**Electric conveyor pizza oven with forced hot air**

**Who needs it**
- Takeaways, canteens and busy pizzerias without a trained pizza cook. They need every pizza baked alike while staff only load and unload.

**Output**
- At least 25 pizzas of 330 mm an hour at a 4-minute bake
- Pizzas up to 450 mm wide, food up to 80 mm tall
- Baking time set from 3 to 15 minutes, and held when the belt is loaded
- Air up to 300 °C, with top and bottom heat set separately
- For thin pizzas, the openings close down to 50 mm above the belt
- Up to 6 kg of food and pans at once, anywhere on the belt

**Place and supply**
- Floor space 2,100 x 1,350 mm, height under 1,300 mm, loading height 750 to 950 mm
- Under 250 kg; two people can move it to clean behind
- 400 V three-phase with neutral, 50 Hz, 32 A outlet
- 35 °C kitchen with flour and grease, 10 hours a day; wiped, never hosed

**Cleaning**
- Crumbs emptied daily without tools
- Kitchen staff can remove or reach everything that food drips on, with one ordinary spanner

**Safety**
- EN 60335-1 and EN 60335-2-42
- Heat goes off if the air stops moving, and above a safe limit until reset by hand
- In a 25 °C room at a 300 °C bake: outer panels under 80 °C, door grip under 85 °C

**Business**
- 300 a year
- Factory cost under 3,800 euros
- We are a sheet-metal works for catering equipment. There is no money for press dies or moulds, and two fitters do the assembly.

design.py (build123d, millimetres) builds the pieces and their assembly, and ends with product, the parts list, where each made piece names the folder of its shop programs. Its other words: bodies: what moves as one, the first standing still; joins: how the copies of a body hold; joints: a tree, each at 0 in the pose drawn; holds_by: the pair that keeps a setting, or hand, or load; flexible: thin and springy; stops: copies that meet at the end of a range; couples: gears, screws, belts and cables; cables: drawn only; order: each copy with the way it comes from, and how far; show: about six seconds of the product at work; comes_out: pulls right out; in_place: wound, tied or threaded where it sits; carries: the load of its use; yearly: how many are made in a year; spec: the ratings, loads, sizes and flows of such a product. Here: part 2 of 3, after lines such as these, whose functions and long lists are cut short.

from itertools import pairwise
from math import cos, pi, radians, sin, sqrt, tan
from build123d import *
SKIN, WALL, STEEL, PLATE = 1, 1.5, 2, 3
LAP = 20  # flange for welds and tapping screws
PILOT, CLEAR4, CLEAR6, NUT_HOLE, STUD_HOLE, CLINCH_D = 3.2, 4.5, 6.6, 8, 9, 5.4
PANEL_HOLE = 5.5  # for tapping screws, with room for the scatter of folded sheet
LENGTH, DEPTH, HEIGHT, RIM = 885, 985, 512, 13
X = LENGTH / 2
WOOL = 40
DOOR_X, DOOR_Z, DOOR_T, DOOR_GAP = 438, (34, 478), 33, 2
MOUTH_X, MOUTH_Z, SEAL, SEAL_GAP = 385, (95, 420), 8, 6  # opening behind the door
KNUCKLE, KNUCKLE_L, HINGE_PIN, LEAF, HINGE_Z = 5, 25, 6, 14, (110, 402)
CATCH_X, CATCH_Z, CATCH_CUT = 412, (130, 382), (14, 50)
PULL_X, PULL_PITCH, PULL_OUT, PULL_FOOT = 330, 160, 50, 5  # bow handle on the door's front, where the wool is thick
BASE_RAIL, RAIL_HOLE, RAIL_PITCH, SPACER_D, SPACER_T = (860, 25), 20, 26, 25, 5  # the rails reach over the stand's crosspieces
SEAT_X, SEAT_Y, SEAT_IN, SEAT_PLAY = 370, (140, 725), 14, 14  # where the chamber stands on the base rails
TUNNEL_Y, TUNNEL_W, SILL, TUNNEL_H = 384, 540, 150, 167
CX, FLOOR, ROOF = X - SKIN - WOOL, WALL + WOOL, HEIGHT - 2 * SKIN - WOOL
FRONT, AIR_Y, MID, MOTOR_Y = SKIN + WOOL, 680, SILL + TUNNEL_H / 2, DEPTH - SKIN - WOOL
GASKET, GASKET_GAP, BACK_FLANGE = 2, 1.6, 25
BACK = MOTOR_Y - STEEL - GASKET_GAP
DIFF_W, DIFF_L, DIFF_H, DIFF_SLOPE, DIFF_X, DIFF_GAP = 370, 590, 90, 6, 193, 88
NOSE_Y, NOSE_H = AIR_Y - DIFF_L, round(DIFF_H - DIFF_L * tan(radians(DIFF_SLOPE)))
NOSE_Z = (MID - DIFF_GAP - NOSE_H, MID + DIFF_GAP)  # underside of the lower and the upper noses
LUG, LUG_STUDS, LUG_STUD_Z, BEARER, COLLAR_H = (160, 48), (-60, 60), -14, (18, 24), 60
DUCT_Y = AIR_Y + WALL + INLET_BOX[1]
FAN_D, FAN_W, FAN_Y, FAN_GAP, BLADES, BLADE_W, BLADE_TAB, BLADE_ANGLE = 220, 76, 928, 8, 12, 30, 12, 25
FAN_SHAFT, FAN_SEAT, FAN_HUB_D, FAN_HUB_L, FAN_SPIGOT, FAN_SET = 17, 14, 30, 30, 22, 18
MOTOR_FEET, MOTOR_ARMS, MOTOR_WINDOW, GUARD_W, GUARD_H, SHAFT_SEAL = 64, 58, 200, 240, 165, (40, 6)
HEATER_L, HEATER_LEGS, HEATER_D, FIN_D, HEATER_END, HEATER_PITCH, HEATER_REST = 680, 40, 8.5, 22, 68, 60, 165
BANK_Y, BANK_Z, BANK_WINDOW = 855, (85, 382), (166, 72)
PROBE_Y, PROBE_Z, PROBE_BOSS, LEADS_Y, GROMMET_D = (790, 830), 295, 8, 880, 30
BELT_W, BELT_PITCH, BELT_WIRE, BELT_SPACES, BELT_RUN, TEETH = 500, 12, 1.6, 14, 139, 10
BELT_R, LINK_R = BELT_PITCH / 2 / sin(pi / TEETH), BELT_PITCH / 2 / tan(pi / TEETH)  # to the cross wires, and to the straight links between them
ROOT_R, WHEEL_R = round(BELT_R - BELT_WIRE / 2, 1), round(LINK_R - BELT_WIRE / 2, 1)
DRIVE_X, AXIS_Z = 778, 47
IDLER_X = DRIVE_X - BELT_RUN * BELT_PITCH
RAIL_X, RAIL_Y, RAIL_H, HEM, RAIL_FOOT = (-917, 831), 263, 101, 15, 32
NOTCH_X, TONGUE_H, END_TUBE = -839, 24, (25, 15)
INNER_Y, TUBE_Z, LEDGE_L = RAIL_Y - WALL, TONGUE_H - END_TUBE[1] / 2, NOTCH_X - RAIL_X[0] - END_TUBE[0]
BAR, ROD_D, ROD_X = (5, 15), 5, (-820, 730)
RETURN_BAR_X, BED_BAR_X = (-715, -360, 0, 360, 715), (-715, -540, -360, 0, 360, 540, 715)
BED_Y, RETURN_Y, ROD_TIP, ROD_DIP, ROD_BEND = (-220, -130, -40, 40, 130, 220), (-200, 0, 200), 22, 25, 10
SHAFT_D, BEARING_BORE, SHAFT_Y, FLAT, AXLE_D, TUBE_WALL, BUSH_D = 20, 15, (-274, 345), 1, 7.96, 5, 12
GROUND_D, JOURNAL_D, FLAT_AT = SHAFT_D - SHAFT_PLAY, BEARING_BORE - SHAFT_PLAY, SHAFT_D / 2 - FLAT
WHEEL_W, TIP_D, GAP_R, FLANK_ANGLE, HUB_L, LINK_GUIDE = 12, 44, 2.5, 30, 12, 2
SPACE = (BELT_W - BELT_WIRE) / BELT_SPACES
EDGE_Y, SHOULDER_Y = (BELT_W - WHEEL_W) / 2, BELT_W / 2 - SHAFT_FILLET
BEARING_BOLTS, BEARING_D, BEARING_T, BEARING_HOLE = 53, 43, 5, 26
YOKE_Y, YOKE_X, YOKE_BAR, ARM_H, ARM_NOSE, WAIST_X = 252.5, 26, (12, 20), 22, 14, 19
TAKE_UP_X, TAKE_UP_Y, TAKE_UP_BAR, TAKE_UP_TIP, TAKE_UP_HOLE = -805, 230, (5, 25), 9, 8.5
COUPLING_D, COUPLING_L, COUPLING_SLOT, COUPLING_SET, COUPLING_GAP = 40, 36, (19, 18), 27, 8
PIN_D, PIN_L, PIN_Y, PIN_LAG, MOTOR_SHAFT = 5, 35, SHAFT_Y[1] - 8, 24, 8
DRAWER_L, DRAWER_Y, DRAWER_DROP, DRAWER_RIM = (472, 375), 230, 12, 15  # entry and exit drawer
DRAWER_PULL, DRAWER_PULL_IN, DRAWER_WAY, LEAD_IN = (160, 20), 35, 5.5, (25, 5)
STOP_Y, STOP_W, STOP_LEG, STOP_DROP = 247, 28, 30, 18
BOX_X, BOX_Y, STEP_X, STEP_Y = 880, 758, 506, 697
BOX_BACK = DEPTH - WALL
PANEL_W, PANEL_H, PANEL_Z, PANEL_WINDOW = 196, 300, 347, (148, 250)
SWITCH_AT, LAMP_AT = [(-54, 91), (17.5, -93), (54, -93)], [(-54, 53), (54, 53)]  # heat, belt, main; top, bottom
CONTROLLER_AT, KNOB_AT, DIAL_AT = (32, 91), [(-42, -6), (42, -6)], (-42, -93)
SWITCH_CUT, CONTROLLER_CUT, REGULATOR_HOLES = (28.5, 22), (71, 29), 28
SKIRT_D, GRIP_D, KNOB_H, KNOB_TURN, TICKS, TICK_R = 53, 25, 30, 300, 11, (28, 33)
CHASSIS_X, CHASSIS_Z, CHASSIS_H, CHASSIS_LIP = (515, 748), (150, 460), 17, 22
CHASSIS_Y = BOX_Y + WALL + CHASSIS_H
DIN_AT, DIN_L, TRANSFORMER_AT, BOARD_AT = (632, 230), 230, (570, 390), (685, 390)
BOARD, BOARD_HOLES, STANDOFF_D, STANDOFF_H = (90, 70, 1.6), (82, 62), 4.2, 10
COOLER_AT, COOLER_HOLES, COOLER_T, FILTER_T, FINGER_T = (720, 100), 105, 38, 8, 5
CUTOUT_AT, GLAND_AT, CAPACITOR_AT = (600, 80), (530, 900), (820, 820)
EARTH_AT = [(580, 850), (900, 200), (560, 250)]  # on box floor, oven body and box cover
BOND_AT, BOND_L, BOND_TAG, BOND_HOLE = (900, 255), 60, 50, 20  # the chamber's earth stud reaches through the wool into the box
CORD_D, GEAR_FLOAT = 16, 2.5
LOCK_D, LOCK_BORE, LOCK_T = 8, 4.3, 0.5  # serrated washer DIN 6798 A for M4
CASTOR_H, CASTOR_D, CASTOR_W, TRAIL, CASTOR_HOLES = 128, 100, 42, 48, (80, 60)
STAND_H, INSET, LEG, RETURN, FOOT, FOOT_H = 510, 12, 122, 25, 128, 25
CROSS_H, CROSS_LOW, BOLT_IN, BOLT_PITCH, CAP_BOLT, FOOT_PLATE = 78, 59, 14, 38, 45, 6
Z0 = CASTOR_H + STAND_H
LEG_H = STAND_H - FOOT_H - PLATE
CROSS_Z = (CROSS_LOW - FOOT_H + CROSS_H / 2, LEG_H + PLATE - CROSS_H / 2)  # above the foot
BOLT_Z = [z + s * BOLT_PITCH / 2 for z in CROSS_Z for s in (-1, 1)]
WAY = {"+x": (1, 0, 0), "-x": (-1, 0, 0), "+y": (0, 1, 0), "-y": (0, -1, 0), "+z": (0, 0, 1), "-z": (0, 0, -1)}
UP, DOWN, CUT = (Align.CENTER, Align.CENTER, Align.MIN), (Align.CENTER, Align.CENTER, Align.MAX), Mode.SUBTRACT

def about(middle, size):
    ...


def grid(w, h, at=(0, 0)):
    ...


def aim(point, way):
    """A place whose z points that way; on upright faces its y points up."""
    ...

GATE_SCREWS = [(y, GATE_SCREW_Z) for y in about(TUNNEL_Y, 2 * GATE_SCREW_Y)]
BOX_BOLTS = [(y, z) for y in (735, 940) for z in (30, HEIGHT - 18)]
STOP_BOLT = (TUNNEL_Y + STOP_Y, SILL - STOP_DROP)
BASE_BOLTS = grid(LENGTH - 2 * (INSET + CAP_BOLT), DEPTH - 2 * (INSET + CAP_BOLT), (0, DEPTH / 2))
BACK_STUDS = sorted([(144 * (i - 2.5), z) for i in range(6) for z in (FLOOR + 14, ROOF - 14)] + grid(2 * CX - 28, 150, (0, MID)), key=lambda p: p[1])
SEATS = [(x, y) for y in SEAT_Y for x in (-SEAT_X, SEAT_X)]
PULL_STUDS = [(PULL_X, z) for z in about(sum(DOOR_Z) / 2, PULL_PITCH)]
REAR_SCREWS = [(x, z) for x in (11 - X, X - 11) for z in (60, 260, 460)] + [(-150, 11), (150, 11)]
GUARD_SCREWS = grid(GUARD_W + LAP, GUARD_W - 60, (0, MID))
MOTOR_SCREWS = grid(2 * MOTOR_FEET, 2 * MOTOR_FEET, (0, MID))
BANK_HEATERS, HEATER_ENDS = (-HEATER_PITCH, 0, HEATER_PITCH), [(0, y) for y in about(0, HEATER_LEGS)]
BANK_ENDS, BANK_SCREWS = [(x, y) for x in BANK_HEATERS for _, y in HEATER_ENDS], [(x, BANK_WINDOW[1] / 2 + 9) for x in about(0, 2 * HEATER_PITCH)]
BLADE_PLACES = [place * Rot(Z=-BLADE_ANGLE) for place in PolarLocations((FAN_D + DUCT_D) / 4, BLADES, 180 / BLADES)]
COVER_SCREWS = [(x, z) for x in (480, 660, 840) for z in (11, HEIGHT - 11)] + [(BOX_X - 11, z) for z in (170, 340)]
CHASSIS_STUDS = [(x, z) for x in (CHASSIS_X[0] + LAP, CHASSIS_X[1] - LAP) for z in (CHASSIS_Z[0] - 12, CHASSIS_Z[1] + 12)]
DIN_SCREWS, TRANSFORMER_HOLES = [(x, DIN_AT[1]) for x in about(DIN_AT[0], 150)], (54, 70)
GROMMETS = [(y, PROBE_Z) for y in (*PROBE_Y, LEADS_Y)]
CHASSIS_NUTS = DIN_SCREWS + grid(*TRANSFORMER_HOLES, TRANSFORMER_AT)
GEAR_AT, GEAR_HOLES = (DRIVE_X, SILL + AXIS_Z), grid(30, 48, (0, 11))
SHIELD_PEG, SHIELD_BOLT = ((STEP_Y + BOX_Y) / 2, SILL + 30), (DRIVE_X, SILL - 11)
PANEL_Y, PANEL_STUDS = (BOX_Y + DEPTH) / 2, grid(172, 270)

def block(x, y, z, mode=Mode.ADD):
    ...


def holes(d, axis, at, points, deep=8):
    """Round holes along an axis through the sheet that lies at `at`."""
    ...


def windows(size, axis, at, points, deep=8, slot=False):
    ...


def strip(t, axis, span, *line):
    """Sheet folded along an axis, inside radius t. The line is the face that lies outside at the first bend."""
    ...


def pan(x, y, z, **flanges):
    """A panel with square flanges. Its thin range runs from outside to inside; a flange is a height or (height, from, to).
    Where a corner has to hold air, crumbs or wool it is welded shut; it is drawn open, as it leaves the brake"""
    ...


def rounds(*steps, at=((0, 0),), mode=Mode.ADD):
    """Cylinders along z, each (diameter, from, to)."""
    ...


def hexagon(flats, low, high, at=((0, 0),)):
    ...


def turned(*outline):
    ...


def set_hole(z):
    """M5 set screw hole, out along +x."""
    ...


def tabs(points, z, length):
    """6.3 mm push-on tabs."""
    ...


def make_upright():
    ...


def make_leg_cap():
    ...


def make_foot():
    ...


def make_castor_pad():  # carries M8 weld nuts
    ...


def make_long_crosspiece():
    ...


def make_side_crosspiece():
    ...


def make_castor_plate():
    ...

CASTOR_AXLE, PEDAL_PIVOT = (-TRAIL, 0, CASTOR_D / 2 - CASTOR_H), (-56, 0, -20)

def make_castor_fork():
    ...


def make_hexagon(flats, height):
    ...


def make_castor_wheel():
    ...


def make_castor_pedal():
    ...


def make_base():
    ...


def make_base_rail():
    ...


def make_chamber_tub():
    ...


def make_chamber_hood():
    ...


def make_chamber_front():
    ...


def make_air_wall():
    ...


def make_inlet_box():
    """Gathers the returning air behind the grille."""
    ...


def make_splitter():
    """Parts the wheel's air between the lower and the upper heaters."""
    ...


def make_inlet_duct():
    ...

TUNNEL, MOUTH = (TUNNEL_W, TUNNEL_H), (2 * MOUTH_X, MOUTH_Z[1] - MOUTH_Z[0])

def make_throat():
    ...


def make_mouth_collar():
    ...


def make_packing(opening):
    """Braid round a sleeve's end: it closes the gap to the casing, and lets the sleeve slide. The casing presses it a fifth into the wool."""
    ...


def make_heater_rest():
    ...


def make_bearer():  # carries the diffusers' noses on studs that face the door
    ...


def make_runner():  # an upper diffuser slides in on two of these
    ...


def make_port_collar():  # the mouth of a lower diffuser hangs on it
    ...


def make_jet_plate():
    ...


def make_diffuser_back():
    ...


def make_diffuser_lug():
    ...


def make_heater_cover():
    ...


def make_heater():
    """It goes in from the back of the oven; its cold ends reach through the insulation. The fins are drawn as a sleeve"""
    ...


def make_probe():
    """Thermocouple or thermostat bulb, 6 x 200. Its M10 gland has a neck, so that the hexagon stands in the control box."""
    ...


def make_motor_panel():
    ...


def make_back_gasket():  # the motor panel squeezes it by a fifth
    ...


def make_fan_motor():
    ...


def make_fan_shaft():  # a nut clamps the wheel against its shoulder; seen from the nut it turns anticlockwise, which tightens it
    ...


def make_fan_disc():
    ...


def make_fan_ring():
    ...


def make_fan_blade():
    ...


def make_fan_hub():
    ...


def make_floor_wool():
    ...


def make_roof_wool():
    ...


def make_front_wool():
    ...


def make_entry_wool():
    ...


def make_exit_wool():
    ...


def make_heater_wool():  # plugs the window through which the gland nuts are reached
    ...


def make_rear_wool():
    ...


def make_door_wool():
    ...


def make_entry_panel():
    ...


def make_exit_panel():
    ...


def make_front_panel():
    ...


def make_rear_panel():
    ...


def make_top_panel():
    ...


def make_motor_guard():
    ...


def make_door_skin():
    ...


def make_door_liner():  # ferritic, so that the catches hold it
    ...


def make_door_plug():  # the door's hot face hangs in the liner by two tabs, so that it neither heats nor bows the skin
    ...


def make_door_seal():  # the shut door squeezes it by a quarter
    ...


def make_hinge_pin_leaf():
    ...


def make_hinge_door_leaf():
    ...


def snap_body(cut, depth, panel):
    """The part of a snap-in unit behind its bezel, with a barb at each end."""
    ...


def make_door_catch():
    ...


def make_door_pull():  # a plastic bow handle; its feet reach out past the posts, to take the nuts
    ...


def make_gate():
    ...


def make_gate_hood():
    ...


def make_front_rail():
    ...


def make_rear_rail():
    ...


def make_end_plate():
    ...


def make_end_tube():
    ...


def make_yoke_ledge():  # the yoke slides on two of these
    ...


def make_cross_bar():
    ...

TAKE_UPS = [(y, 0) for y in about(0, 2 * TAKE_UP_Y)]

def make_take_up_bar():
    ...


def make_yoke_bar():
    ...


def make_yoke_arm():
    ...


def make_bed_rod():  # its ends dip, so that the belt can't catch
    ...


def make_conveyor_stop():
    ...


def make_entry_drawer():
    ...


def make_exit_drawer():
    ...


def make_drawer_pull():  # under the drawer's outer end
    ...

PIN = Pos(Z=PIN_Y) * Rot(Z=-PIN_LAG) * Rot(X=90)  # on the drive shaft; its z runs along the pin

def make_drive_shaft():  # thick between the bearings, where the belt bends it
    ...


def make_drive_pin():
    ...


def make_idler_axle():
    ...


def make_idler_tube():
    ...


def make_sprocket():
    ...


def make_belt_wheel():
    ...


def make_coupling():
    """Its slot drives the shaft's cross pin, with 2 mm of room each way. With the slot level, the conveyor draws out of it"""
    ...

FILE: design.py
def make_belt():
    """Cross wires joined by lines of links; origin on the drive shaft. Square wire"""
    run, r = BELT_RUN * BELT_PITCH, BELT_WIRE / 2
    gap = Rectangle(BELT_PITCH - BELT_WIRE, SPACE - BELT_WIRE).wire()
    mesh = Face(Rectangle(run + BELT_WIRE, BELT_W).wire(), [place * gap for place in GridLocations(BELT_PITCH, SPACE, BELT_RUN, BELT_SPACES)])
    flat = Solid.extrude(mesh, (0, 0, BELT_WIRE))
    with BuildPart() as turn:
        with Locations(*[Rot(Y=360 * i / TEETH) * Pos(Z=BELT_R) for i in range(1, TEETH // 2)]):
            Box(BELT_WIRE, BELT_W, BELT_WIRE)
        with Locations(*[Rot(Y=360 * (i + 0.5) / TEETH) * Pos(0, SPACE * (j - BELT_SPACES / 2), LINK_R) for i in range(TEETH // 2) for j in range(BELT_SPACES + 1)]):
            Box(BELT_PITCH, BELT_WIRE, BELT_WIRE)
        block((-2 * BELT_R, r), (-BELT_W, BELT_W), about(0, 4 * BELT_R), CUT)
    return Compound([Pos(-run / 2, 0, z - r) * flat for z in (-BELT_R, BELT_R)] + [turn.part, Pos(X=-run) * Rot(Z=180) * turn.part])


def make_bearing_housing(capped=False):
    with BuildPart() as p:
        with BuildSketch():
            Circle(BEARING_D / 2)
            with GridLocations(BEARING_BOLTS, 1, 2, 1):
                Circle(7.5)
            make_hull()
        extrude(amount=BEARING_T)
        rounds((32, BEARING_T, 14))
        fillet(p.edges().group_by(Axis.Z)[-1], 2)
        holes(CLEAR6, "z", 0, [(x, 0) for x in about(0, BEARING_BOLTS)], 2 * BEARING_T)
        rounds((22.1, 0, 12.1), mode=CUT)
        if not capped:
            rounds((18, 0, 14), mode=CUT)
    return p.part


def make_bearing_ring():
    with BuildPart() as p:
        rounds((22, -12, 12))
        holes(BEARING_BORE, "z", 0, [(0, 0)], 24)
        set_hole(-7)
    return p.part


def make_bush():  # sold oversize, for an H7 seat
    with BuildPart() as p:
        rounds((BUSH_D + 0.04, -10, 0), (16, 0, 2))
        holes(8, "z", 0, [(0, 0)], 24)
    return p.part


def make_coupling_guard():
    front, right, top = TUNNEL_Y + RAIL_Y + 5, RAIL_X[1], SILL + RAIL_H
    with BuildPart() as p:
        strip(WALL, "y", (front, BOX_Y - 2 * WALL), (STEP_X, SILL), (STEP_X, top), (right, top), (right, SILL), (DRIVE_X - 25, SILL))
        pan(about(DRIVE_X, 40), (STEP_Y, BOX_Y), (SILL + WALL, SILL), back=LAP + WALL)
        pan((STEP_X + 8, DRIVE_X - 95), (STEP_Y, BOX_Y), (top, top - WALL), back=LAP)
        holes(STUD_HOLE, "x", STEP_X, [SHIELD_PEG])  # it hangs on a peg and one bolt
        holes(CLEAR6, "y", BOX_Y, [SHIELD_BOLT])
    return p.part


# ---- Control box
def make_box_wall():
    with BuildPart() as p:
        strip(WALL, "z", (WALL, HEIGHT - WALL), (X, STEP_Y), (STEP_X, STEP_Y), (STEP_X, BOX_Y), (BOX_X, BOX_Y), (BOX_X, BOX_BACK), (BOX_X - LAP, BOX_BACK))
        windows(PANEL_WINDOW, "x", BOX_X, [(PANEL_Y, PANEL_Z)])
        holes(STUD_HOLE, "x", BOX_X, [(PANEL_Y + u, PANEL_Z + v) for u, v in PANEL_STUDS])
        holes(13 + 2 * GEAR_FLOAT, "y", BOX_Y, [GEAR_AT])  # the gearmotor finds the drive shaft's line before it is clamped
        holes(4 + 2 * GEAR_FLOAT, "y", BOX_Y, [(GEAR_AT[0] + u, GEAR_AT[1] + v) for u, v in GEAR_HOLES])
        holes(10.5, "y", BOX_Y, [CUTOUT_AT])
        holes(NUT_HOLE, "y", BOX_Y, [SHIELD_BOLT])
        holes(PILOT, "y", BOX_BACK, COVER_SCREWS[-2:])
    return p.part


def box_deck(outside, inside):
    with BuildPart() as p:
        pan((X, BOX_X), (STEP_Y, BOX_BACK), (outside, inside), left=(2 * LAP, STEP_Y + 3, BOX_BACK - 3), back=(LAP, X + 3, BOX_X - LAP - 1))
        block((STEP_X, BOX_X), (STEP_Y, BOX_Y), (0, HEIGHT), CUT)
        holes(CLEAR6, "x", X, BOX_BOLTS)
        holes(PILOT, "y", BOX_BACK, COVER_SCREWS)
        holes(25.2, "z", 0, [GLAND_AT])  # for an M25 gland
        holes(8.5, "z", 0, [CAPACITOR_AT])
    return p.part


def make_box_floor():
    return box_deck(0, WALL)


def make_box_lid():
    return box_deck(HEIGHT, HEIGHT - WALL)


def make_box_cover():
    with BuildPart() as p:
        block((X + 0.5, BOX_X), (BOX_BACK, DEPTH), (0, HEIGHT))
        holes(PANEL_HOLE, "y", DEPTH, COVER_SCREWS)
        holes(CLEAR4, "y", DEPTH, grid(COOLER_HOLES, COOLER_HOLES, COOLER_AT))
        holes(115, "y", DEPTH, [COOLER_AT])
        windows((6, 100), "y", DEPTH, [(COOLER_AT[0] + 14 * i, HEIGHT - COOLER_AT[1]) for i in range(-6, 7)], slot=True)
    return p.part


def make_gearmotor_plate():  # clamps the box wall against the gearmotor
    with BuildPart() as p:
        with BuildSketch():
            with Locations((0, 11)):
                RectangleRounded(50, 66, 5)
        extrude(amount=PLATE)
        holes(14, "z", 0, [(0, 0)])
        holes(CLEAR4, "z", 0, GEAR_HOLES)
    return p.part


def make_chassis():
    wall, face, (low, high) = BOX_Y + WALL, CHASSIS_Y - STEEL, CHASSIS_Z
    with BuildPart() as p:
        strip(STEEL, "x", CHASSIS_X, (wall, low - CHASSIS_LIP), (wall, low + STEEL), (face, low + STEEL), (face, high - STEEL), (wall, high - STEEL), (wall, high + CHASSIS_LIP))
        holes(STUD_HOLE, "y", wall, CHASSIS_STUDS)
        holes(CLINCH_D, "y", face, CHASSIS_NUTS)  # for M4 clinch nuts
        holes(STANDOFF_D, "y", face, grid(*BOARD_HOLES, BOARD_AT))  # for M3 clinch standoffs
    return p.part


TICK_ANGLES = [90 - KNOB_TURN * i / (TICKS - 1) for i in range(TICKS)]
REGULATOR_SCREWS = [(u, y) for x, y in KNOB_AT for u in about(x, REGULATOR_HOLES)]


def make_control_panel():
    with BuildPart() as p:
        Box(PANEL_W, PANEL_H, STEEL, align=DOWN)
        fillet(p.edges().filter_by(Axis.Z), 2)
        windows(SWITCH_CUT, "z", 0, SWITCH_AT + LAMP_AT)
        windows(CONTROLLER_CUT, "z", 0, [CONTROLLER_AT])  # standard 71 x 29 cut-out
        holes(10.5, "z", 0, KNOB_AT + [DIAL_AT])
        holes(CLEAR4, "z", 0, REGULATOR_SCREWS)
        with BuildSketch():  # power scales
            with Locations(*[Pos(at) * Rot(Z=a) * Pos(X=sum(TICK_R) / 2) for at in KNOB_AT for a in TICK_ANGLES]):
                Rectangle(TICK_R[1] - TICK_R[0], 0.3)
        extrude(amount=-0.3, mode=CUT)
    return p.part


def make_motor_board():
    with BuildPart() as p:
        Box(*BOARD, align=UP)
        holes(3.2, "z", 0, grid(*BOARD_HOLES))
    return p.part


# ---- Bought controls. Each terminal list is (x, y) on the face that the wires leave from
SWITCH_TAGS, LAMP_TAGS, REGULATOR_TAGS = grid(16, 11), [(-8, 0), (8, 0)], [(-10, 15), (10, 15), (-10, -15)]
CONTROLLER_TAGS, POT_TAGS = [(11 * i - 27.5, 0) for i in range(6)], [(0, -7), (0, 0), (0, 7)]
CONTACTOR_TAGS = [(x, y) for y in (26, -26) for x in (-16.5, -5.5, 5.5, 16.5)]  # three poles and a coil end, above and below
TERMINAL_TAGS, TRANSFORMER_TAGS, PAIR = [(0, 14), (0, -14)], [(x, -20) for x in (-18, -8, 8, 18)], [(-8, 0), (8, 0)]
COOLER_TAGS, GEARMOTOR_TAGS = [(x, 65) for x, _ in PAIR], grid(16, 30, (0, 101))
TIMER_TAGS = [*grid(9, 64), (0, 20)]  # contact common, supply live, contact out, supply neutral, trigger


def bezel(tags):
    Box(31, 25, 2.2, align=UP)
    snap_body(SWITCH_CUT, 17, STEEL)
    tabs(tags, -17, -9)


def make_switch():
    with BuildPart() as p:
        bezel(SWITCH_TAGS)
        block((-13, 13), (-10, 10), (-5, 3), CUT)
    return p.part


def make_rocker():
    with BuildPart() as p:
        with BuildSketch(Plane.XZ):
            Polygon((-12, -2), (12, -2), (12, 4.8), (0, 1.4), (-12, 1.4), align=None)
        extrude(amount=9.9, both=True)
    return p.part


def make_lamp():
    with BuildPart() as p:
        bezel(LAMP_TAGS)
        Box(25, 19, 3.2, align=UP)
    return p.part


def make_controller():
    with BuildPart() as p:
        Box(74, 32, 7, align=UP)
        block((-34, 34), (-13, 13), (6.4, 7), CUT)
        with Locations(*[(x, y, 6.4) for x, y in grid(56, 12)]):  # keys
            Box(7, 7, 0.4, align=UP)
        snap_body(CONTROLLER_CUT, 58, STEEL)
        tabs(CONTROLLER_TAGS, -58, -6)
    return p.part


def make_regulator():
    with BuildPart() as p:
        Box(40, 46, 32, align=DOWN)
        tabs(REGULATOR_TAGS, -32, -8)
        holes(4, "z", 0, [(x, 0) for x in about(0, REGULATOR_HOLES)], 16)
        holes(6.1, "z", 0, [(0, 0)], 20)
    return p.part


def make_spindle(length):
    with BuildPart() as p:
        rounds((6, -10, length))
        block((1.6, 3), (-3, 3), (length - 12, length), CUT)
    return p.part


def make_knob():
    with BuildPart() as p:
        turned((0, 3.6), (19, 3.6), (19, 1), (SKIRT_D / 2, 1), (SKIRT_D / 2, 2.5), (GRIP_D / 2, 7), (GRIP_D / 2, KNOB_H), (0, KNOB_H))
        rounds((2, 7.5, KNOB_H), at=[tuple(f.position)[:2] for f in PolarLocations(GRIP_D / 2 + 0.2, 16)], mode=CUT)  # flutes
        block((-0.4, 0.4), (SKIRT_D / 2 - 5, SKIRT_D / 2), (2.2, 7), CUT)  # pointer
        add(make_spindle(23).moved(Pos(Z=-STEEL)), mode=CUT)
    return p.part


def make_potentiometer():
    with BuildPart() as p:
        rounds((22, -20, 0), (10, 0, 9))
        tabs(POT_TAGS, -20, -6)
        holes(6.1, "z", 0, [(0, 0)], 20)
    return p.part


def make_dial_base():
    with BuildPart() as p:
        rounds((SKIRT_D, 0, 8))
        block((-2, 2), (-SKIRT_D / 2 - 3, -20), (2, 6))  # locking lever
        holes(10, "z", 0, [(0, 0)], 16)
    return p.part

def make_dial():
    with BuildPart() as p:
        turned((3, 8.2), (23, 8.2), (20, 15), (GRIP_D / 2, 16), (11, KNOB_H + 1), (0, KNOB_H + 1), (0, 25), (3, 25))
        with Locations(Pos(Z=15)), PolarLocations(20, 20):  # ticks
            Box(5, 0.4, 1.5, mode=CUT)
        set_hole(21)
    return p.part


def make_gearmotor():
    with BuildPart() as p:
        block((-20, 20), (-18, 40), (0, 33))
        fillet(p.edges().filter_by(Axis.Z), 3)
        with Locations(aim((0, 40, 16.5), "+y")):
            Cylinder(15.75, 82, align=UP)  # motor and tachogenerator
        rounds((13, -1, 0))
        tabs(GEARMOTOR_TAGS, 29, 10)
        holes(4, "z", 0, GEAR_HOLES, 12)
        holes(MOTOR_SHAFT + 0.1, "z", 0, [(0, 0)], 60)
    return p.part


def make_gearmotor_shaft():
    with BuildPart() as p:
        rounds((MOTOR_SHAFT - 0.02, -25, 30))
        block((MOTOR_SHAFT / 2 - FLAT, 5), (-5, 5), (-25, -8), CUT)
    return p.part

def make_din_rail():  # EN 60715 top-hat rail, 35 x 7.5
    with BuildPart() as p:
        strip(1, "x", about(0, DIN_L), (-17.5, 7.5), (-12.5, 7.5), (-12.5, 1), (12.5, 1), (12.5, 7.5), (17.5, 7.5))
        holes(CLEAR4, "z", 0, [(x - DIN_AT[0], 0) for x, _ in DIN_SCREWS], 4)
    return p.part


def make_rail_unit(width, height, depth, tags):
    """Contactor, timer or terminal, with claws for the 35 mm rail."""
    with BuildPart() as p:
        with BuildSketch(Plane.YZ):
            Polygon((0, 7.5), (17.6, 7.5), (17.6, 6.5), (16.9, 6.5), (18, 4), (height / 2, 4), (height / 2, depth - 8), (height / 6, depth - 8), (height / 6, depth), (0, depth), align=None)
            mirror(about=Plane.YZ)
        extrude(amount=width / 2, both=True)
        rounds((6, depth - 8, depth - 6), at=tags)
    return p.part


def make_transformer():
    with BuildPart() as p:
        Box(66, 82, 1.5, align=UP)
        Box(66, 56, 42, align=UP)
        Box(44, 36, 60, align=UP)
        block((-24, 24), (-27, -13), (42, 62))
        rounds((6, 62, 64), at=TRANSFORMER_TAGS)
        holes(CLEAR4, "z", 0, grid(*TRANSFORMER_HOLES))
    return p.part


def make_capacitor():
    with BuildPart() as p:
        rounds((8, -10, 0), (35, 0, 70))
        tabs(PAIR, 70, 9)
    return p.part


def make_cutout():
    with BuildPart() as p:
        Box(45, 40, 35, align=UP)
        rounds((10, -13, 0), (4, -17, -13))  # bush and reset button
        tabs(PAIR, 35, 9)
    return p.part


def make_reset_cap():
    with BuildPart() as p:
        rounds((15, 0, 16))
        fillet(p.edges().group_by(Axis.Z)[-1], 3)
        rounds((10, 0, 13), mode=CUT)
    return p.part


def make_cooling_fan():
    with BuildPart() as p:
        Box(120, 120, COOLER_T, align=UP)
        rounds((115, 0, COOLER_T), mode=CUT)
        with PolarLocations(30, 3):
            Box(57, 6, 4, align=UP)
        rounds((60, 0, 4), (8, 4, 30))
        block((-14, 14), (60, 68), (0, 10))
        tabs(COOLER_TAGS, 0, -8)
        holes(4.3, "z", 0, grid(COOLER_HOLES, COOLER_HOLES), 2 * COOLER_T)
    return p.part


def make_cooling_rotor():
    with BuildPart() as p:
        rounds((60, 4.2, COOLER_T - 2))
        with Locations(*[place * Pos(Z=20) * Rot(X=40) for place in PolarLocations(40, 5)]):
            Box(28, 36, 1.5)
        rounds((8.1, 0, 30.2), mode=CUT)
    return p.part


def make_fan_guard(t):  # the outer one holds a filter mat, left out
    with BuildPart() as p:
        Box(122, 122, t, align=UP)
        for d in range(114, 20, -16):
            rounds((d, 0, t), mode=CUT)
            rounds((d - 12, 0, t))
        with PolarLocations(0, 2, 45, 180):
            Box(118, 3, t, align=UP)
        holes(CLEAR4, "z", 0, grid(COOLER_HOLES, COOLER_HOLES), 2 * t)
    return p.part


def make_gland():
    with BuildPart() as p:
        rounds((25, -9, 0), (28, 0, 30))
        fillet(p.edges().group_by(Axis.Z)[-1], 5)
        hexagon(30, 0, 7)
        hexagon(30, 9, 19)
        holes(CORD_D, "z", 0, [(0, 0)], 60)
    return p.part


def make_grommet():
    with BuildPart() as p:
        rounds((GROMMET_D + 2.5, -SKIN - 2, -SKIN), (GROMMET_D, -SKIN, 0), (GROMMET_D + 6, 0, 2))
        holes(GROMMET_D - 6, "z", 0, [(0, 0)])
    return p.part


def make_earth_tag():
    with BuildPart() as p:
        rounds((12, 0, 1))
        block((0, 14), (-3, 3), (0, 1))
        with Locations(aim((13, 0, 3), "+x")):
            Cylinder(3, 13.5, align=UP)
        holes(6.4, "z", 0, [(0, 0)])
    return p.part


# ---- Fasteners
def make_bolt(d, length, flats, head, flange=0):
    with BuildPart() as p:
        rounds((d, -length, 0))
        hexagon(flats, 0, head)
        if flange:
            rounds((flange, 0, 1.2))
    return p.part


def make_screw(d, length, head_d, head, socket=0):
    with BuildPart() as p:
        rounds((d, -length, 0), (head_d, 0, head))
        fillet(p.edges().group_by(Axis.Z)[-1], 0.5 if socket else 0.55 * head)
        with BuildSketch(Plane.XY.offset(head)):
            if socket:
                RegularPolygon(socket / 2, 6, major_radius=False)
            else:
                Rectangle(d, 0.2 * d)
                Rectangle(0.2 * d, d)
        extrude(amount=-head / 2, mode=CUT)
    return p.part


def make_nut(d, flats, height, flange=0):
    with BuildPart() as p:
        hexagon(flats, 0, height)
        if flange:
            rounds((flange, 0, 1.2))
        rounds((d, 0, height), mode=CUT)
    return p.part


def make_round(*steps, bore=0):
    with BuildPart() as p:
        rounds(*steps)
        if bore:
            Hole(bore / 2)
    return p.part


def make_set_screw():
    with BuildPart() as p:
        rounds((5, -6, 0))
        chamfer(p.edges().group_by(Axis.Z)[0], 0.6)
        add(make_hexagon(2.5, 4.6), mode=CUT)
    return p.part


# ---- Places
OVEN, FRAME = Pos(Z=Z0), Pos(0, TUNNEL_Y, Z0 + SILL)
PANEL = OVEN * aim((BOX_X + STEEL, PANEL_Y, PANEL_Z), "+x")
FLIP = Rot(X=180)


def on(way, at, points, datum=OVEN):
    """Places on the plane that lies at `at` across `way`."""
    i = "xyz".index(way[1])
    return [datum * aim((*p[:i], at, *p[i:]), way) for p in points]


def lift(places, z):
    return [place * Pos(Z=z) for place in places]


def behind(places, grip):
    return [place * Pos(Z=-grip) * FLIP for place in places]


def spread(places, points, z=0):
    return [place * Pos(x, y, z) for place in places for x, y in points]


def set_screw(hub, z, tip):
    return hub * aim((tip + 6, 0, z), "+x")


legs = [Pos(x * (X - INSET), DEPTH / 2 + y * (DEPTH / 2 - INSET), CASTOR_H + FOOT_H) * Rot(Z=90 * i) for i, (x, y) in enumerate([(-1, -1), (1, -1), (1, 1), (-1, 1)])]
feet = [Pos((leg * Pos(LEG / 2, LEG / 2, -FOOT_H)).position) for leg in legs]
castors = [foot * Rot(Z=90) for foot in feet]
crosspieces = [[leg * Pos(LEG, 0, z) for leg in legs[i::2] for z in CROSS_Z] for i in (0, 1)]
stand_bolts = [p for leg in legs for way in ("-x", "-y") for p in on(way, LEG - STEEL, [(BOLT_IN, z) for z in BOLT_Z], leg)]
castor_bolts = [p * FLIP for p in spread(feet, grid(*CASTOR_HOLES), -3)]
base_bolts = on("-z", -PLATE, BASE_BOLTS)
base_rails, seats = on("+z", WALL, [(0, y) for y in SEAT_Y]), on("+z", FLOOR + WALL, SEATS)
openings = [OVEN * Pos(0, TUNNEL_Y, MID) * Rot(Z=a) * Pos(X=CX) for a in (180, 0)] + [OVEN * Pos(0, FRONT, sum(MOUTH_Z) / 2) * Rot(Z=-90)]
sleeves = [p * Rot(X=a) for p in openings for a in (0, 180)]
diffusers = [OVEN * Pos(x, AIR_Y, MID) * Rot(Y=a) * Pos(Z=-DIFF_GAP) for a in (0, 180) for x in (-DIFF_X, DIFF_X)]
lugs = [OVEN * Pos(x, NOSE_Y, z) for z in NOSE_Z for x in (-DIFF_X, DIFF_X)]
diffuser_studs = [p for lug in lugs for p in on("-y", 0, [(x, LUG_STUD_Z) for x in LUG_STUDS], lug)]
runners = [lug * Pos(0, DIFF_L / 2 + STEEL, -STEEL) * Rot(Z=a) * Pos(X=-DIFF_W / 2 - STEEL - 0.5) for lug in lugs[2:] for a in (0, 180)]
banks = on("+x", CX, [(BANK_Y, z) for z in BANK_Z])
heaters, bank_screws = spread(banks, [(x, 0) for x in BANK_HEATERS], -WALL), spread(banks, BANK_SCREWS, WOOL + 2 * SKIN)
heater_nuts, probes = spread(banks, BANK_ENDS), on("+x", CX + PROBE_BOSS, GROMMETS[:2])
motor, = on("+y", MOTOR_Y, [(0, MID)])
fan = motor * Pos(Z=FAN_Y - MOTOR_Y) * FLIP
blades = [fan * p for p in lift(BLADE_PLACES, STEEL)]
motor_screws, back_studs = on("-y", MOTOR_Y - STEEL, MOTOR_SCREWS), on("+y", BACK - WALL, BACK_STUDS)
rear_screws, guard_screws = on("+y", DEPTH, REAR_SCREWS), on("+y", DEPTH + SKIN, GUARD_SCREWS)
hinges = [OVEN * Pos(-X - KNUCKLE, -DOOR_GAP / 2, z) for z in HINGE_Z]
catches = on("-y", 0, [(CATCH_X, z) for z in CATCH_Z])
pull, *pull_studs = on("-y", -DOOR_GAP - DOOR_T, [(PULL_X, sum(DOOR_Z) / 2), *PULL_STUDS])
gates = [OVEN * Pos(Y=TUNNEL_Y) * Rot(Z=a) * Pos(X=X) for a in (180, 0)]
gate_holes = on("-x", -X, GATE_SCREWS) + on("+x", X, GATE_SCREWS)
box_holes, stop_hole = on("+x", X, BOX_BOLTS), on("+x", X, [STOP_BOLT])
shield_peg, shield_hole = on("+x", STEP_X, [SHIELD_PEG]), on("-y", BOX_Y, [SHIELD_BOLT])
weld_nuts = on("+z", WALL, BASE_BOLTS) + behind(gate_holes + box_holes + stop_hole, SKIN) + behind(seats, 2 * WALL + SPACER_T) + behind(shield_hole, WALL)
drawers = [FRAME * Rot(Z=a) * Pos(X=X) for a in (180, 0)]
drive, idler = [p * Rot(Z=90) for p in on("+y", 0, [(DRIVE_X, AXIS_Z), (IDLER_X, AXIS_Z)], FRAME)]  # x up, z to the rear
sprockets = [shaft * Rot(X=180 * (i < 0)) * Pos(Z=abs(i) * SPACE - LINK_GUIDE - WHEEL_W / 2)  # hubs outward
             for shaft, lines in ((drive, (-5, -2, 2, 5)), (idler, (-5, 5))) for i in lines]
wheels = [drive * Pos(Z=y) for y in (-EDGE_Y, EDGE_Y)] + [idler * Pos(Z=y) for y in (-EDGE_Y, -2 * SPACE, 2 * SPACE, EDGE_Y)]
bearings = on("-y", -RAIL_Y, [(DRIVE_X, AXIS_Z)], FRAME) + on("+y", RAIL_Y, [(DRIVE_X, AXIS_Z)], FRAME)
rings, bearing_bolts = [b * Rot(Z=90) for b in bearings], spread(bearings, [(x, 0) for x in about(0, BEARING_BOLTS)], BEARING_T)
idler_ends = [idler * FLIP, idler]
coupling = drive * Pos(Z=BOX_Y - TUNNEL_Y - COUPLING_GAP - COUPLING_L)
sprocket_screws = [set_screw(p, (WHEEL_W + HUB_L) / 2, FLAT_AT) for p in sprockets]
wheel_screws = [set_screw(p, 0, FLAT_AT) for p in wheels]
ring_screws = [set_screw(p, -7, JOURNAL_D / 2) for p in rings]
bed_z, return_z = AXIS_Z + ROOT_R - ROD_D / 2, AXIS_Z - ROOT_R - BELT_WIRE - ROD_D / 2
rods = [FRAME * Pos(0, y, z) for ys, z in ((RETURN_Y, return_z), (BED_Y, bed_z)) for y in ys]
cross_bars = [FRAME * Pos(x, 0, z - (ROD_D + BAR[1]) / 2) for xs, z in ((RETURN_BAR_X, return_z), (BED_BAR_X, bed_z)) for x in xs]
yoke_x = IDLER_X + YOKE_X
take_ups, adjusters, *bar_faces = (on(way, x, TAKE_UPS, FRAME * Pos(Z=AXIS_Z)) for way, x in (
    ("-x", yoke_x - TAKE_UP_TIP), ("+x", yoke_x + YOKE_BAR[0]), ("-x", TAKE_UP_X), ("+x", TAKE_UP_X + TAKE_UP_BAR[0])))
gearmotor, cutout = on("+y", BOX_Y + WALL, [GEAR_AT, CUTOUT_AT])
gear_plate, = on("-y", BOX_Y, [GEAR_AT])
gear_screws = spread([gear_plate], GEAR_HOLES, PLATE)
chassis_studs, panel_studs = on("+y", BOX_Y + WALL, CHASSIS_STUDS), behind(spread([PANEL], PANEL_STUDS), STEEL)
din, transformer, board = on("+y", CHASSIS_Y, [DIN_AT, TRANSFORMER_AT, BOARD_AT])
board = board * Pos(Z=STANDOFF_H - STEEL)
contactors, terminals = spread([din], [(45.5 * i - 92, 0) for i in range(3)]), spread([din], [(45.5 + 10.5 * i, 0) for i in range(7)])
timer = din * Pos(X=31)
chassis_washers = on("+y", CHASSIS_Y + 1, DIN_SCREWS) + spread([transformer], grid(*TRANSFORMER_HOLES), 1.5)
standoffs, board_screws = spread([board], grid(*BOARD_HOLES), -STANDOFF_H), spread([board], grid(*BOARD_HOLES), BOARD[2])
switches, lamps, knobs = (spread([PANEL], at) for at in (SWITCH_AT, LAMP_AT, KNOB_AT))
controller, dial = spread([PANEL], [CONTROLLER_AT, DIAL_AT])
regulators, pot, dial_knob = lift(knobs, -STEEL), dial * Pos(Z=-STEEL), dial * Rot(Z=-90)
regulator_screws = spread([PANEL], REGULATOR_SCREWS)
capacitor, gland = on("+z", WALL, [CAPACITOR_AT]) + on("-z", 0, [GLAND_AT])
earths = [place for way, at, point in zip(("+z", "+x", "-y"), (WALL, X, BOX_BACK), EARTH_AT) for place in on(way, at, [point])]
earths[2] *= Rot(Z=180)  # the cover's lug faces the oven, where its wire comes from
bond, = on("+x", CX, [BOND_AT])
earth_tags = lift(earths, 1) + lift([bond], BOND_TAG)  # the chamber's lug lies between two nuts
grommets = on("+x", X, GROMMETS)
cooler, = on("+y", BOX_BACK - COOLER_T, [COOLER_AT])
cooler_screws, cover_screws = on("+y", DEPTH + FILTER_T, grid(COOLER_HOLES, COOLER_HOLES, COOLER_AT)), on("+y", DEPTH, COVER_SCREWS)


def copies(piece, places):
    return [place * piece for place in places]


if __name__ == "__main__":
    bolt, flange_nut = make_bolt(6, 12, 10, 4), make_nut(6, 10, 6, 14.2)
    stud, tapper, grub = make_round((7.5, 0, 1), (6, 1, 12)), make_screw(4.2, 9.5, 8, 3.5), make_set_screw()
    nut8, nut10, screw4 = make_nut(8, 13, 6.8), make_nut(10, 16, 5), make_screw(4, 8, 8, 3.1)
    terminal, lamp, switch, rocker = make_rail_unit(10, 46, 48, TERMINAL_TAGS), make_lamp(), make_switch(), make_rocker()
    spacer = make_round((SPACER_D, 0, SPACER_T), bore=CLEAR6)
    assembly = Compound(children=[
        *copies(make_upright(), legs),  # Upright
        *copies(make_leg_cap(), lift(legs, LEG_H)),  # Leg cap
        *copies(make_foot(), feet),  # Foot
        *copies(make_castor_pad(), feet),  # Castor pad
        *copies(make_nut(8, 14, 6.5), spread(feet, grid(*CASTOR_HOLES), FOOT_PLATE)),  # Castor nut
        *copies(make_long_crosspiece(), crosspieces[0]),  # Long crosspiece
        *copies(make_side_crosspiece(), crosspieces[1]),  # Side crosspiece
        *copies(bolt, stand_bolts),  # Stand bolt
        *copies(flange_nut, behind(stand_bolts, 2 * STEEL)),  # Stand nut
        *copies(make_castor_plate(), feet),  # Castor plate
        *copies(make_castor_fork(), castors),  # Castor fork
        *copies(make_castor_wheel(), [c * aim(CASTOR_AXLE, "+y") for c in castors]),  # Castor wheel
        *copies(make_castor_pedal(), [c * Pos(PEDAL_PIVOT) for c in castors]),  # Castor pedal
        *copies(make_bolt(8, 16, 13, 5.3), castor_bolts),  # Castor bolt
        *copies(make_bolt(6, 12, 10, 6.6, 14.2), base_bolts),  # Base bolt
        OVEN * make_base(),  # Base-1
        *copies(make_base_rail(), base_rails),  # Base rail
        *copies(spacer, behind(seats, WALL)),  # Seat spacer
        *copies(make_round((22, 0, 2), bore=CLEAR6), seats),  # Seat washer
        *copies(make_bolt(6, 16, 10, 4), lift(seats, 2)),  # Seat bolt
        *copies(make_nut(6, 11, 5), weld_nuts),  # Weld nut
        OVEN * make_chamber_tub(),  # Chamber tub-1
        OVEN * make_chamber_hood(),  # Chamber hood-1
        OVEN * make_chamber_front(),  # Chamber front-1
        OVEN * make_air_wall(),  # Air wall-1

        OVEN * make_inlet_box(),  # Inlet box-1
        OVEN * aim((0, DUCT_Y, MID), "+y") * make_inlet_duct(),  # Inlet duct-1
        *copies(make_splitter(), [OVEN * Pos(Z=MID - 2 * STEEL) * Rot(Y=a) for a in (0, 180)]),  # Splitter
        *copies(make_throat(), sleeves[:4]),  # Throat
        *copies(make_mouth_collar(), sleeves[4:]),  # Mouth collar
        *copies(make_packing(TUNNEL), openings[:2]),  # Throat packing
        openings[2] * make_packing(MOUTH),  # Mouth packing-1
        *copies(make_heater_rest(), [OVEN * Pos(WALL - CX, BANK_Y, z - (HEATER_LEGS + FIN_D) / 2) for z in BANK_Z]),  # Heater rest
        *copies(make_bearer(), [OVEN * Pos(0, NOSE_Y, z - STEEL) for z in NOSE_Z]),  # Bearer
        *copies(make_runner(), runners),  # Runner
        *copies(make_port_collar(), diffusers[:2]),  # Port collar

        *copies(make_jet_plate(), diffusers),  # Jet plate
        *copies(make_diffuser_back(), [d * Pos(0, -0.2, -DIFF_H) * Rot(X=-DIFF_SLOPE) for d in diffusers]),  # Diffuser back
        *copies(make_diffuser_lug(), lugs),  # Diffuser lug
        *copies(stud, diffuser_studs),  # Diffuser stud
        *copies(flange_nut, lift(diffuser_studs, WALL)),  # Diffuser nut
        *copies(make_heater(), heaters),  # Heater
        *copies(make_nut(14, 21, 7), heater_nuts),  # Gland nut
        *copies(make_heater_wool(), banks),  # Heater wool
        *copies(make_heater_cover(), lift(banks, WOOL + SKIN)),  # Heater cover
        *copies(tapper, bank_screws),  # Bank screw
        probes[0] * make_probe(),  # Thermocouple-1
        probes[1] * make_probe(),  # Sensing phial-1
        *copies(make_nut(10, 17, PROBE_BOSS), lift(probes, -PROBE_BOSS)),  # Probe nut
        OVEN * make_motor_panel(),  # Motor panel-1
        OVEN * make_back_gasket(),  # Back gasket-1
        motor * make_round((SHAFT_SEAL[0], 0, SHAFT_SEAL[1]), bore=FAN_SHAFT + 0.2),  # Shaft seal-1
        *copies(spacer, behind(motor_screws, STEEL)),  # Motor spacer
        motor * Pos(Z=MOTOR_ARMS) * make_fan_motor(),  # Fan motor-1
        motor * make_fan_shaft(),  # Fan shaft-1
        *copies(make_bolt(6, 20, 10, 6.6, 14.2), motor_screws),  # Motor bolt
        *copies(make_round((6, 0, 15)), back_studs),  # Back stud
        *copies(flange_nut, lift(back_studs, WALL + GASKET_GAP + STEEL)),  # Back nut
        fan * make_fan_disc(),  # Fan disc-1
        fan * Pos(Z=STEEL + FAN_W) * make_fan_ring(),  # Fan ring-1
        *copies(make_fan_blade(), blades),  # Fan blade
        fan * Pos(Z=STEEL) * make_fan_hub(),  # Fan hub-1
        set_screw(fan, STEEL + FAN_SET, FAN_SEAT / 2 - FLAT) * grub,  # Fan set screw-1
        fan * Pos(Z=STEEL + FAN_HUB_L) * make_nut(10, 15, 10, 21.8),  # Fan nut-1
        OVEN * make_floor_wool(),  # Floor wool-1
        OVEN * make_roof_wool(),  # Roof wool-1
        OVEN * make_front_wool(),  # Front wool-1
        OVEN * make_entry_wool(),  # Entry wool-1
        OVEN * make_exit_wool(),  # Exit wool-1
        OVEN * make_rear_wool(),  # Rear wool-1
        OVEN * make_entry_panel(),  # Entry panel-1
        OVEN * make_exit_panel(),  # Exit panel-1
        OVEN * make_front_panel(),  # Front panel-1
        OVEN * make_rear_panel(),  # Rear panel-1
        OVEN * make_top_panel(),  # Top panel-1
        OVEN * make_motor_guard(),  # Motor guard-1
        *copies(tapper, rear_screws),  # Rear screw
        *copies(tapper, guard_screws),  # Guard screw
        OVEN * make_door_skin(),  # Door skin-1
        pull * make_door_pull(),  # Door pull-1
        *copies(stud, pull_studs),  # Pull stud
        *copies(flange_nut, lift(pull_studs, PULL_FOOT)),  # Pull nut
        OVEN * make_door_wool(),  # Door wool-1
        OVEN * make_door_liner(),  # Door liner-1
        OVEN * make_door_plug(),  # Door plug-1
        OVEN * make_door_seal(),  # Door seal-1
        *copies(make_hinge_pin_leaf(), hinges),  # Hinge pin leaf
        *copies(make_hinge_door_leaf(), hinges),  # Hinge door leaf
        *copies(make_door_catch(), catches),  # Door catch
        *copies(make_gate(), gates),  # Gate
        *copies(make_gate_hood(), gates),  # Gate hood
        *copies(make_round((18, 0, 1.6), bore=6.4), lift(gate_holes, WALL)),  # Gate washer
        *copies(make_screw(6, 12, 10, 6, 5), lift(gate_holes, WALL + 1.6)),  # Gate screw
        FRAME * make_front_rail(),  # Front rail-1
        FRAME * make_rear_rail(),  # Rear rail-1
        FRAME * make_end_plate(),  # End plate-1
        FRAME * Pos(RAIL_X[0] + END_TUBE[0] / 2, 0, TUBE_Z) * make_end_tube(),  # End tube-1
        *copies(make_yoke_ledge(), [FRAME * Pos(NOTCH_X - LEDGE_L / 2, y, TUBE_Z) * Rot(Z=90) for y in about(0, 2 * INNER_Y - END_TUBE[0])]),  # Yoke ledge
        *copies(make_cross_bar(), cross_bars),  # Cross bar
        *copies(make_bed_rod(), rods),  # Bed rod
        FRAME * Pos(X, STOP_Y, 0) * make_conveyor_stop(),  # Conveyor stop-1
        *copies(bolt, lift(stop_hole, STEEL)),  # Stop bolt
        FRAME * Pos(TAKE_UP_X + TAKE_UP_BAR[0] / 2, 0, AXIS_Z) * make_take_up_bar(),  # Take up bar-1
        FRAME * Pos(IDLER_X + YOKE_X + YOKE_BAR[0] / 2, 0, AXIS_Z) * make_yoke_bar(),  # Yoke bar-1
        *copies(make_yoke_arm(), [FRAME * aim((IDLER_X, y, AXIS_Z), "-y") for y in about(0, 2 * YOKE_Y + PLATE)]),  # Yoke arm
        *copies(make_round((8, -90, 0)), take_ups),  # Take up rod
        *copies(nut8, bar_faces[0] + bar_faces[1]),  # Take up nut
        *copies(make_nut(8, 13, 9.2), adjusters),  # Adjusting nut
        idler * make_idler_axle(),  # Idler axle-1
        idler * make_idler_tube(),  # Idler tube-1
        *copies(make_bush(), lift(idler_ends, BELT_W / 2)),  # Bush
        *copies(make_screw(5, 12, 8.5, 5, 4), lift(idler_ends, YOKE_Y + PLATE)),  # Axle screw
        drive * make_drive_shaft(),  # Drive shaft-1
        drive * PIN * make_drive_pin(),  # Drive pin-1
        *copies(make_sprocket(), sprockets),  # Sprocket
        *copies(make_belt_wheel(), wheels),  # Belt wheel
        *copies(grub, sprocket_screws),  # Sprocket screw
        *copies(grub, wheel_screws),  # Wheel screw
        bearings[0] * make_bearing_housing(capped=True),  # Front bearing-1
        rings[0] * make_bearing_ring(),  # Front bearing ring-1
        bearings[1] * make_bearing_housing(),  # Rear bearing-1
        rings[1] * make_bearing_ring(),  # Rear bearing ring-1
        *copies(grub, ring_screws),  # Ring screw
        *copies(make_bolt(6, 14, 10, 4), bearing_bolts),  # Bearing bolt
        *copies(flange_nut, behind(bearing_bolts, BEARING_T + WALL)),  # Bearing nut
        FRAME * Pos(DRIVE_X, 0, AXIS_Z) * make_belt(),  # Belt-1
        coupling * make_coupling(),  # Coupling-1
        set_screw(coupling, COUPLING_SET, MOTOR_SHAFT / 2 - FLAT) * grub,  # Coupling screw-1
        OVEN * make_coupling_guard(),  # Coupling guard-1
        *copies(stud, shield_peg),  # Shield peg
        *copies(bolt, lift(shield_hole, WALL)),  # Shield bolt
        drawers[0] * make_entry_drawer(),  # Entry drawer-1
        drawers[1] * make_exit_drawer(),  # Exit drawer-1
        *copies(make_drawer_pull(), [p * Pos(length - DRAWER_PULL_IN, 0, -DRAWER_DROP) for p, length in zip(drawers, DRAWER_L)]),  # Drawer pull
        OVEN * make_box_wall(),  # Box wall-1
        OVEN * make_box_floor(),  # Box floor-1
        OVEN * make_box_lid(),  # Box lid-1
        OVEN * make_box_cover(),  # Box cover-1
        *copies(bolt, lift(box_holes, WALL)),  # Box bolt
        *copies(tapper, cover_screws),  # Cover screw
        gear_plate * make_gearmotor_plate(),  # Gearmotor plate-1
        gearmotor * make_gearmotor(),  # Gearmotor-1
        gearmotor * Rot(Z=90) * make_gearmotor_shaft(),  # Gearmotor shaft-1
        *copies(make_screw(4, 10, 7, 4, 3), gear_screws),  # Gearmotor screw
        OVEN * make_chassis(),  # Chassis-1
        *copies(stud, chassis_studs),  # Chassis stud
        *copies(flange_nut, lift(chassis_studs, STEEL)),  # Chassis nut
        *copies(make_round((CLINCH_D, -0.9, 0), (7.9, 0, 2), bore=4), on("-y", CHASSIS_Y - STEEL, CHASSIS_NUTS)),  # Clinch nut
        *copies(make_round((LOCK_D, 0, LOCK_T), bore=LOCK_BORE), chassis_washers),  # Chassis lock washer
        *copies(screw4, lift(chassis_washers, LOCK_T)),  # Chassis screw
        din * make_din_rail(),  # DIN rail-1
        *copies(make_rail_unit(45, 70, 78, CONTACTOR_TAGS), contactors),  # Contactor
        timer * make_rail_unit(18, 80, 66, TIMER_TAGS),  # Timer-1
        terminals[0] * terminal,  # Fuse terminal-1
        *copies(terminal, terminals[1:6]),  # Terminal
        terminals[6] * terminal,  # Earth terminal-1
        transformer * make_transformer(),  # Transformer-1
        board * make_motor_board(),  # Motor board-1
        *copies(make_round((STANDOFF_D, 0, STANDOFF_H), bore=3), standoffs),  # Standoff
        *copies(make_screw(3, 6, 5.6, 2.4), board_screws),  # Board screw
        capacitor * make_capacitor(),  # Capacitor-1
        *copies(nut8, behind([capacitor], WALL)),  # Capacitor nut
        cutout * make_cutout(),  # Safety thermostat-1
        *copies(nut10, behind([cutout], WALL)),  # Thermostat nut
        *copies(make_reset_cap(), behind([cutout], WALL + 5)),  # Reset cap
        *copies(stud, earths),  # Earth stud
        bond * make_round((7.5, 0, 1), (6, 1, BOND_L)),  # Chamber earth stud-1
        *copies(make_earth_tag(), earth_tags),  # Earth tag
        *copies(flange_nut, lift(earth_tags, 1) + behind(earth_tags[3:], 0)),  # Earth nut
        gland * make_gland(),  # Cable gland-1
        *copies(make_nut(25, 32, 6), behind([gland], WALL)),  # Gland locknut
        *copies(make_grommet(), grommets),  # Grommet
        cooler * make_cooling_fan(),  # Cooling fan-1
        cooler * make_cooling_rotor(),  # Cooling rotor-1
        cooler * Pos(Z=COOLER_T + WALL) * make_fan_guard(FILTER_T),  # Filter guard-1
        cooler * FLIP * make_fan_guard(FINGER_T),  # Finger guard-1
        *copies(make_screw(4, 60, 7, 4, 3), cooler_screws),  # Cooler screw
        *copies(make_nut(4, 7, 5), behind(cooler_screws, FILTER_T + WALL + COOLER_T + FINGER_T)),  # Cooler nut
        PANEL * make_control_panel(),  # Control panel-1
        *copies(stud, panel_studs),  # Panel stud
        *copies(flange_nut, lift(panel_studs, WALL)),  # Panel nut
        *copies(switch, switches),  # Switch
        *copies(rocker, lift(switches, 1)),  # Rocker
        *copies(lamp, lamps),  # Pilot lamp
        controller * make_controller(),  # Controller-1
        *copies(make_regulator(), regulators),  # Regulator
        *copies(make_spindle(23), regulators),  # Regulator spindle
        *copies(screw4, regulator_screws),  # Regulator screw

        *copies(make_knob(), knobs),  # Knob
        pot * make_potentiometer(),  # Potentiometer-1
        dial_knob * Pos(Z=-STEEL) * make_spindle(26.5),  # Potentiometer spindle-1
        dial * make_dial_base(),  # Dial base-1
        dial_knob * make_dial(),  # Dial-1
        set_screw(dial_knob, 21, 1.6) * grub,  # Dial screw-1
    ])


# ---- The product
def n(name, *numbers):
    """Copies by name: n("Foot", 4) is the first four, n("Foot", 3, 4) the third and fourth."""
    return [f"{name}-{i}" for i in range(numbers[0] if numbers[1:] else 1, numbers[-1] + 1)]


def one(*names):
    return [f"{name}-1" for name in names]


def spot(place):
    return [round(v, 2) for v in place.position]


def axis(place):
    return [round(v, 4) for v in Plane(place).z_dir]


def made(material, finish, *names):
    return {name: {"folder": name.lower().replace(" ", "_"), "material": material, "finish": finish} for name in names}


def standard(code, *names, finish="zinc steel"):
    return {name: {"bought": code, "finish": finish} for name in names}


def bought(what, material, finish, grams, *threads):
    return {"bought": what, "material": material, "finish": finish, "grams": grams, "threads": [t for some in threads for t in some]}


def thread(male, d, pitch, low, high, at=((0, 0),)):
    return [{"male": male, "d": d, "pitch": pitch, "from": [x, y, low], "to": [x, y, high]} for x, y in at]


def join(how, firsts, seconds):
    """Pairs off two lists of copies; the shorter list is shared out evenly."""
    count = max(len(firsts), len(seconds))
    return [[seconds[i * len(seconds) // count], firsts[i * len(firsts) // count], how] for i in range(count)]


def put(names, way, travel):
    return {"put": names, "from": WAY[way], "travel": travel}


def each(names, way, travel):
    return [put([name], way, travel) for name in names]


def fit(name, places, travel=25, first=1):
    """Steps that bring copies in along their own axes."""
    ways = {}
    for i, place in enumerate(places, first):
        ways.setdefault(tuple(axis(place)), []).append(f"{name}-{i}")
    return [{"put": names, "from": way, "travel": travel} for way, names in ways.items()]


def route(names, *moves):
    return {"put": names, "path": [[way * travel for way in direction] for direction, travel in moves]}


def stand_fasteners(name, back):
    """Each bolt or nut comes down inside the stand, moves in beside its flange, then along its axis."""
    ways = [axis(p) for p in stand_bolts[::4]]
    return [route(n(name, 4 * i + 1, 4 * i + 4), (way, back), (ways[i ^ 1], -130), (WAY["+z"], STAND_H)) for i, way in enumerate(ways)]


def hinge(name, moves, place, parent="frame", **more):
    return {"name": name, "type": "hinge", "on": parent, "moves": moves, "at": spot(place), "axis": axis(place), **more}

def ends(place, tags, z):
    """A unit's terminals, each pointing the way its wire leaves."""
    return [p if z > 0 else p * FLIP for p in spread([place], tags, z)]


def wire(finish, d, start, end, *via):
    stops = [start, *via, end * FLIP]
    return {"d": d, "finish": finish if finish == "stainless steel" else f"{finish} rubber", "through": [["frame", spot(p), axis(p)] for p in stops]}


def chain(finish, d, *stops):
    return [wire(finish, d, a, b) for a, b in pairwise(stops)]


def way_point(point, way):
    return OVEN * aim(point, way)


# Wiring: 400 V 3N through the main contactor to one contactor a bank; heaters in star.
# The cord goes on to the installer's 32 A plug, breaker and 30 mA trip. Wires are silicone, glass-sleeved at heaters and fan motor;
# they run in looms tied to the chassis, but are drawn from terminal to terminal
MAIN, LOWER, UPPER = (ends(c, CONTACTOR_TAGS, 72) for c in contactors)  # 0-2 poles in, 3 coil; 4-6 poles out, 7 coil
FUSE, L1, L2, L3, NEUTRAL, CONTROL_NEUTRAL, PE = (ends(t, TERMINAL_TAGS, 42) for t in terminals)
HEAT, BELT, POWER = (ends(s, SWITCH_TAGS, -26) for s in switches)  # 0, 1 live and neutral in; 2, 3 out
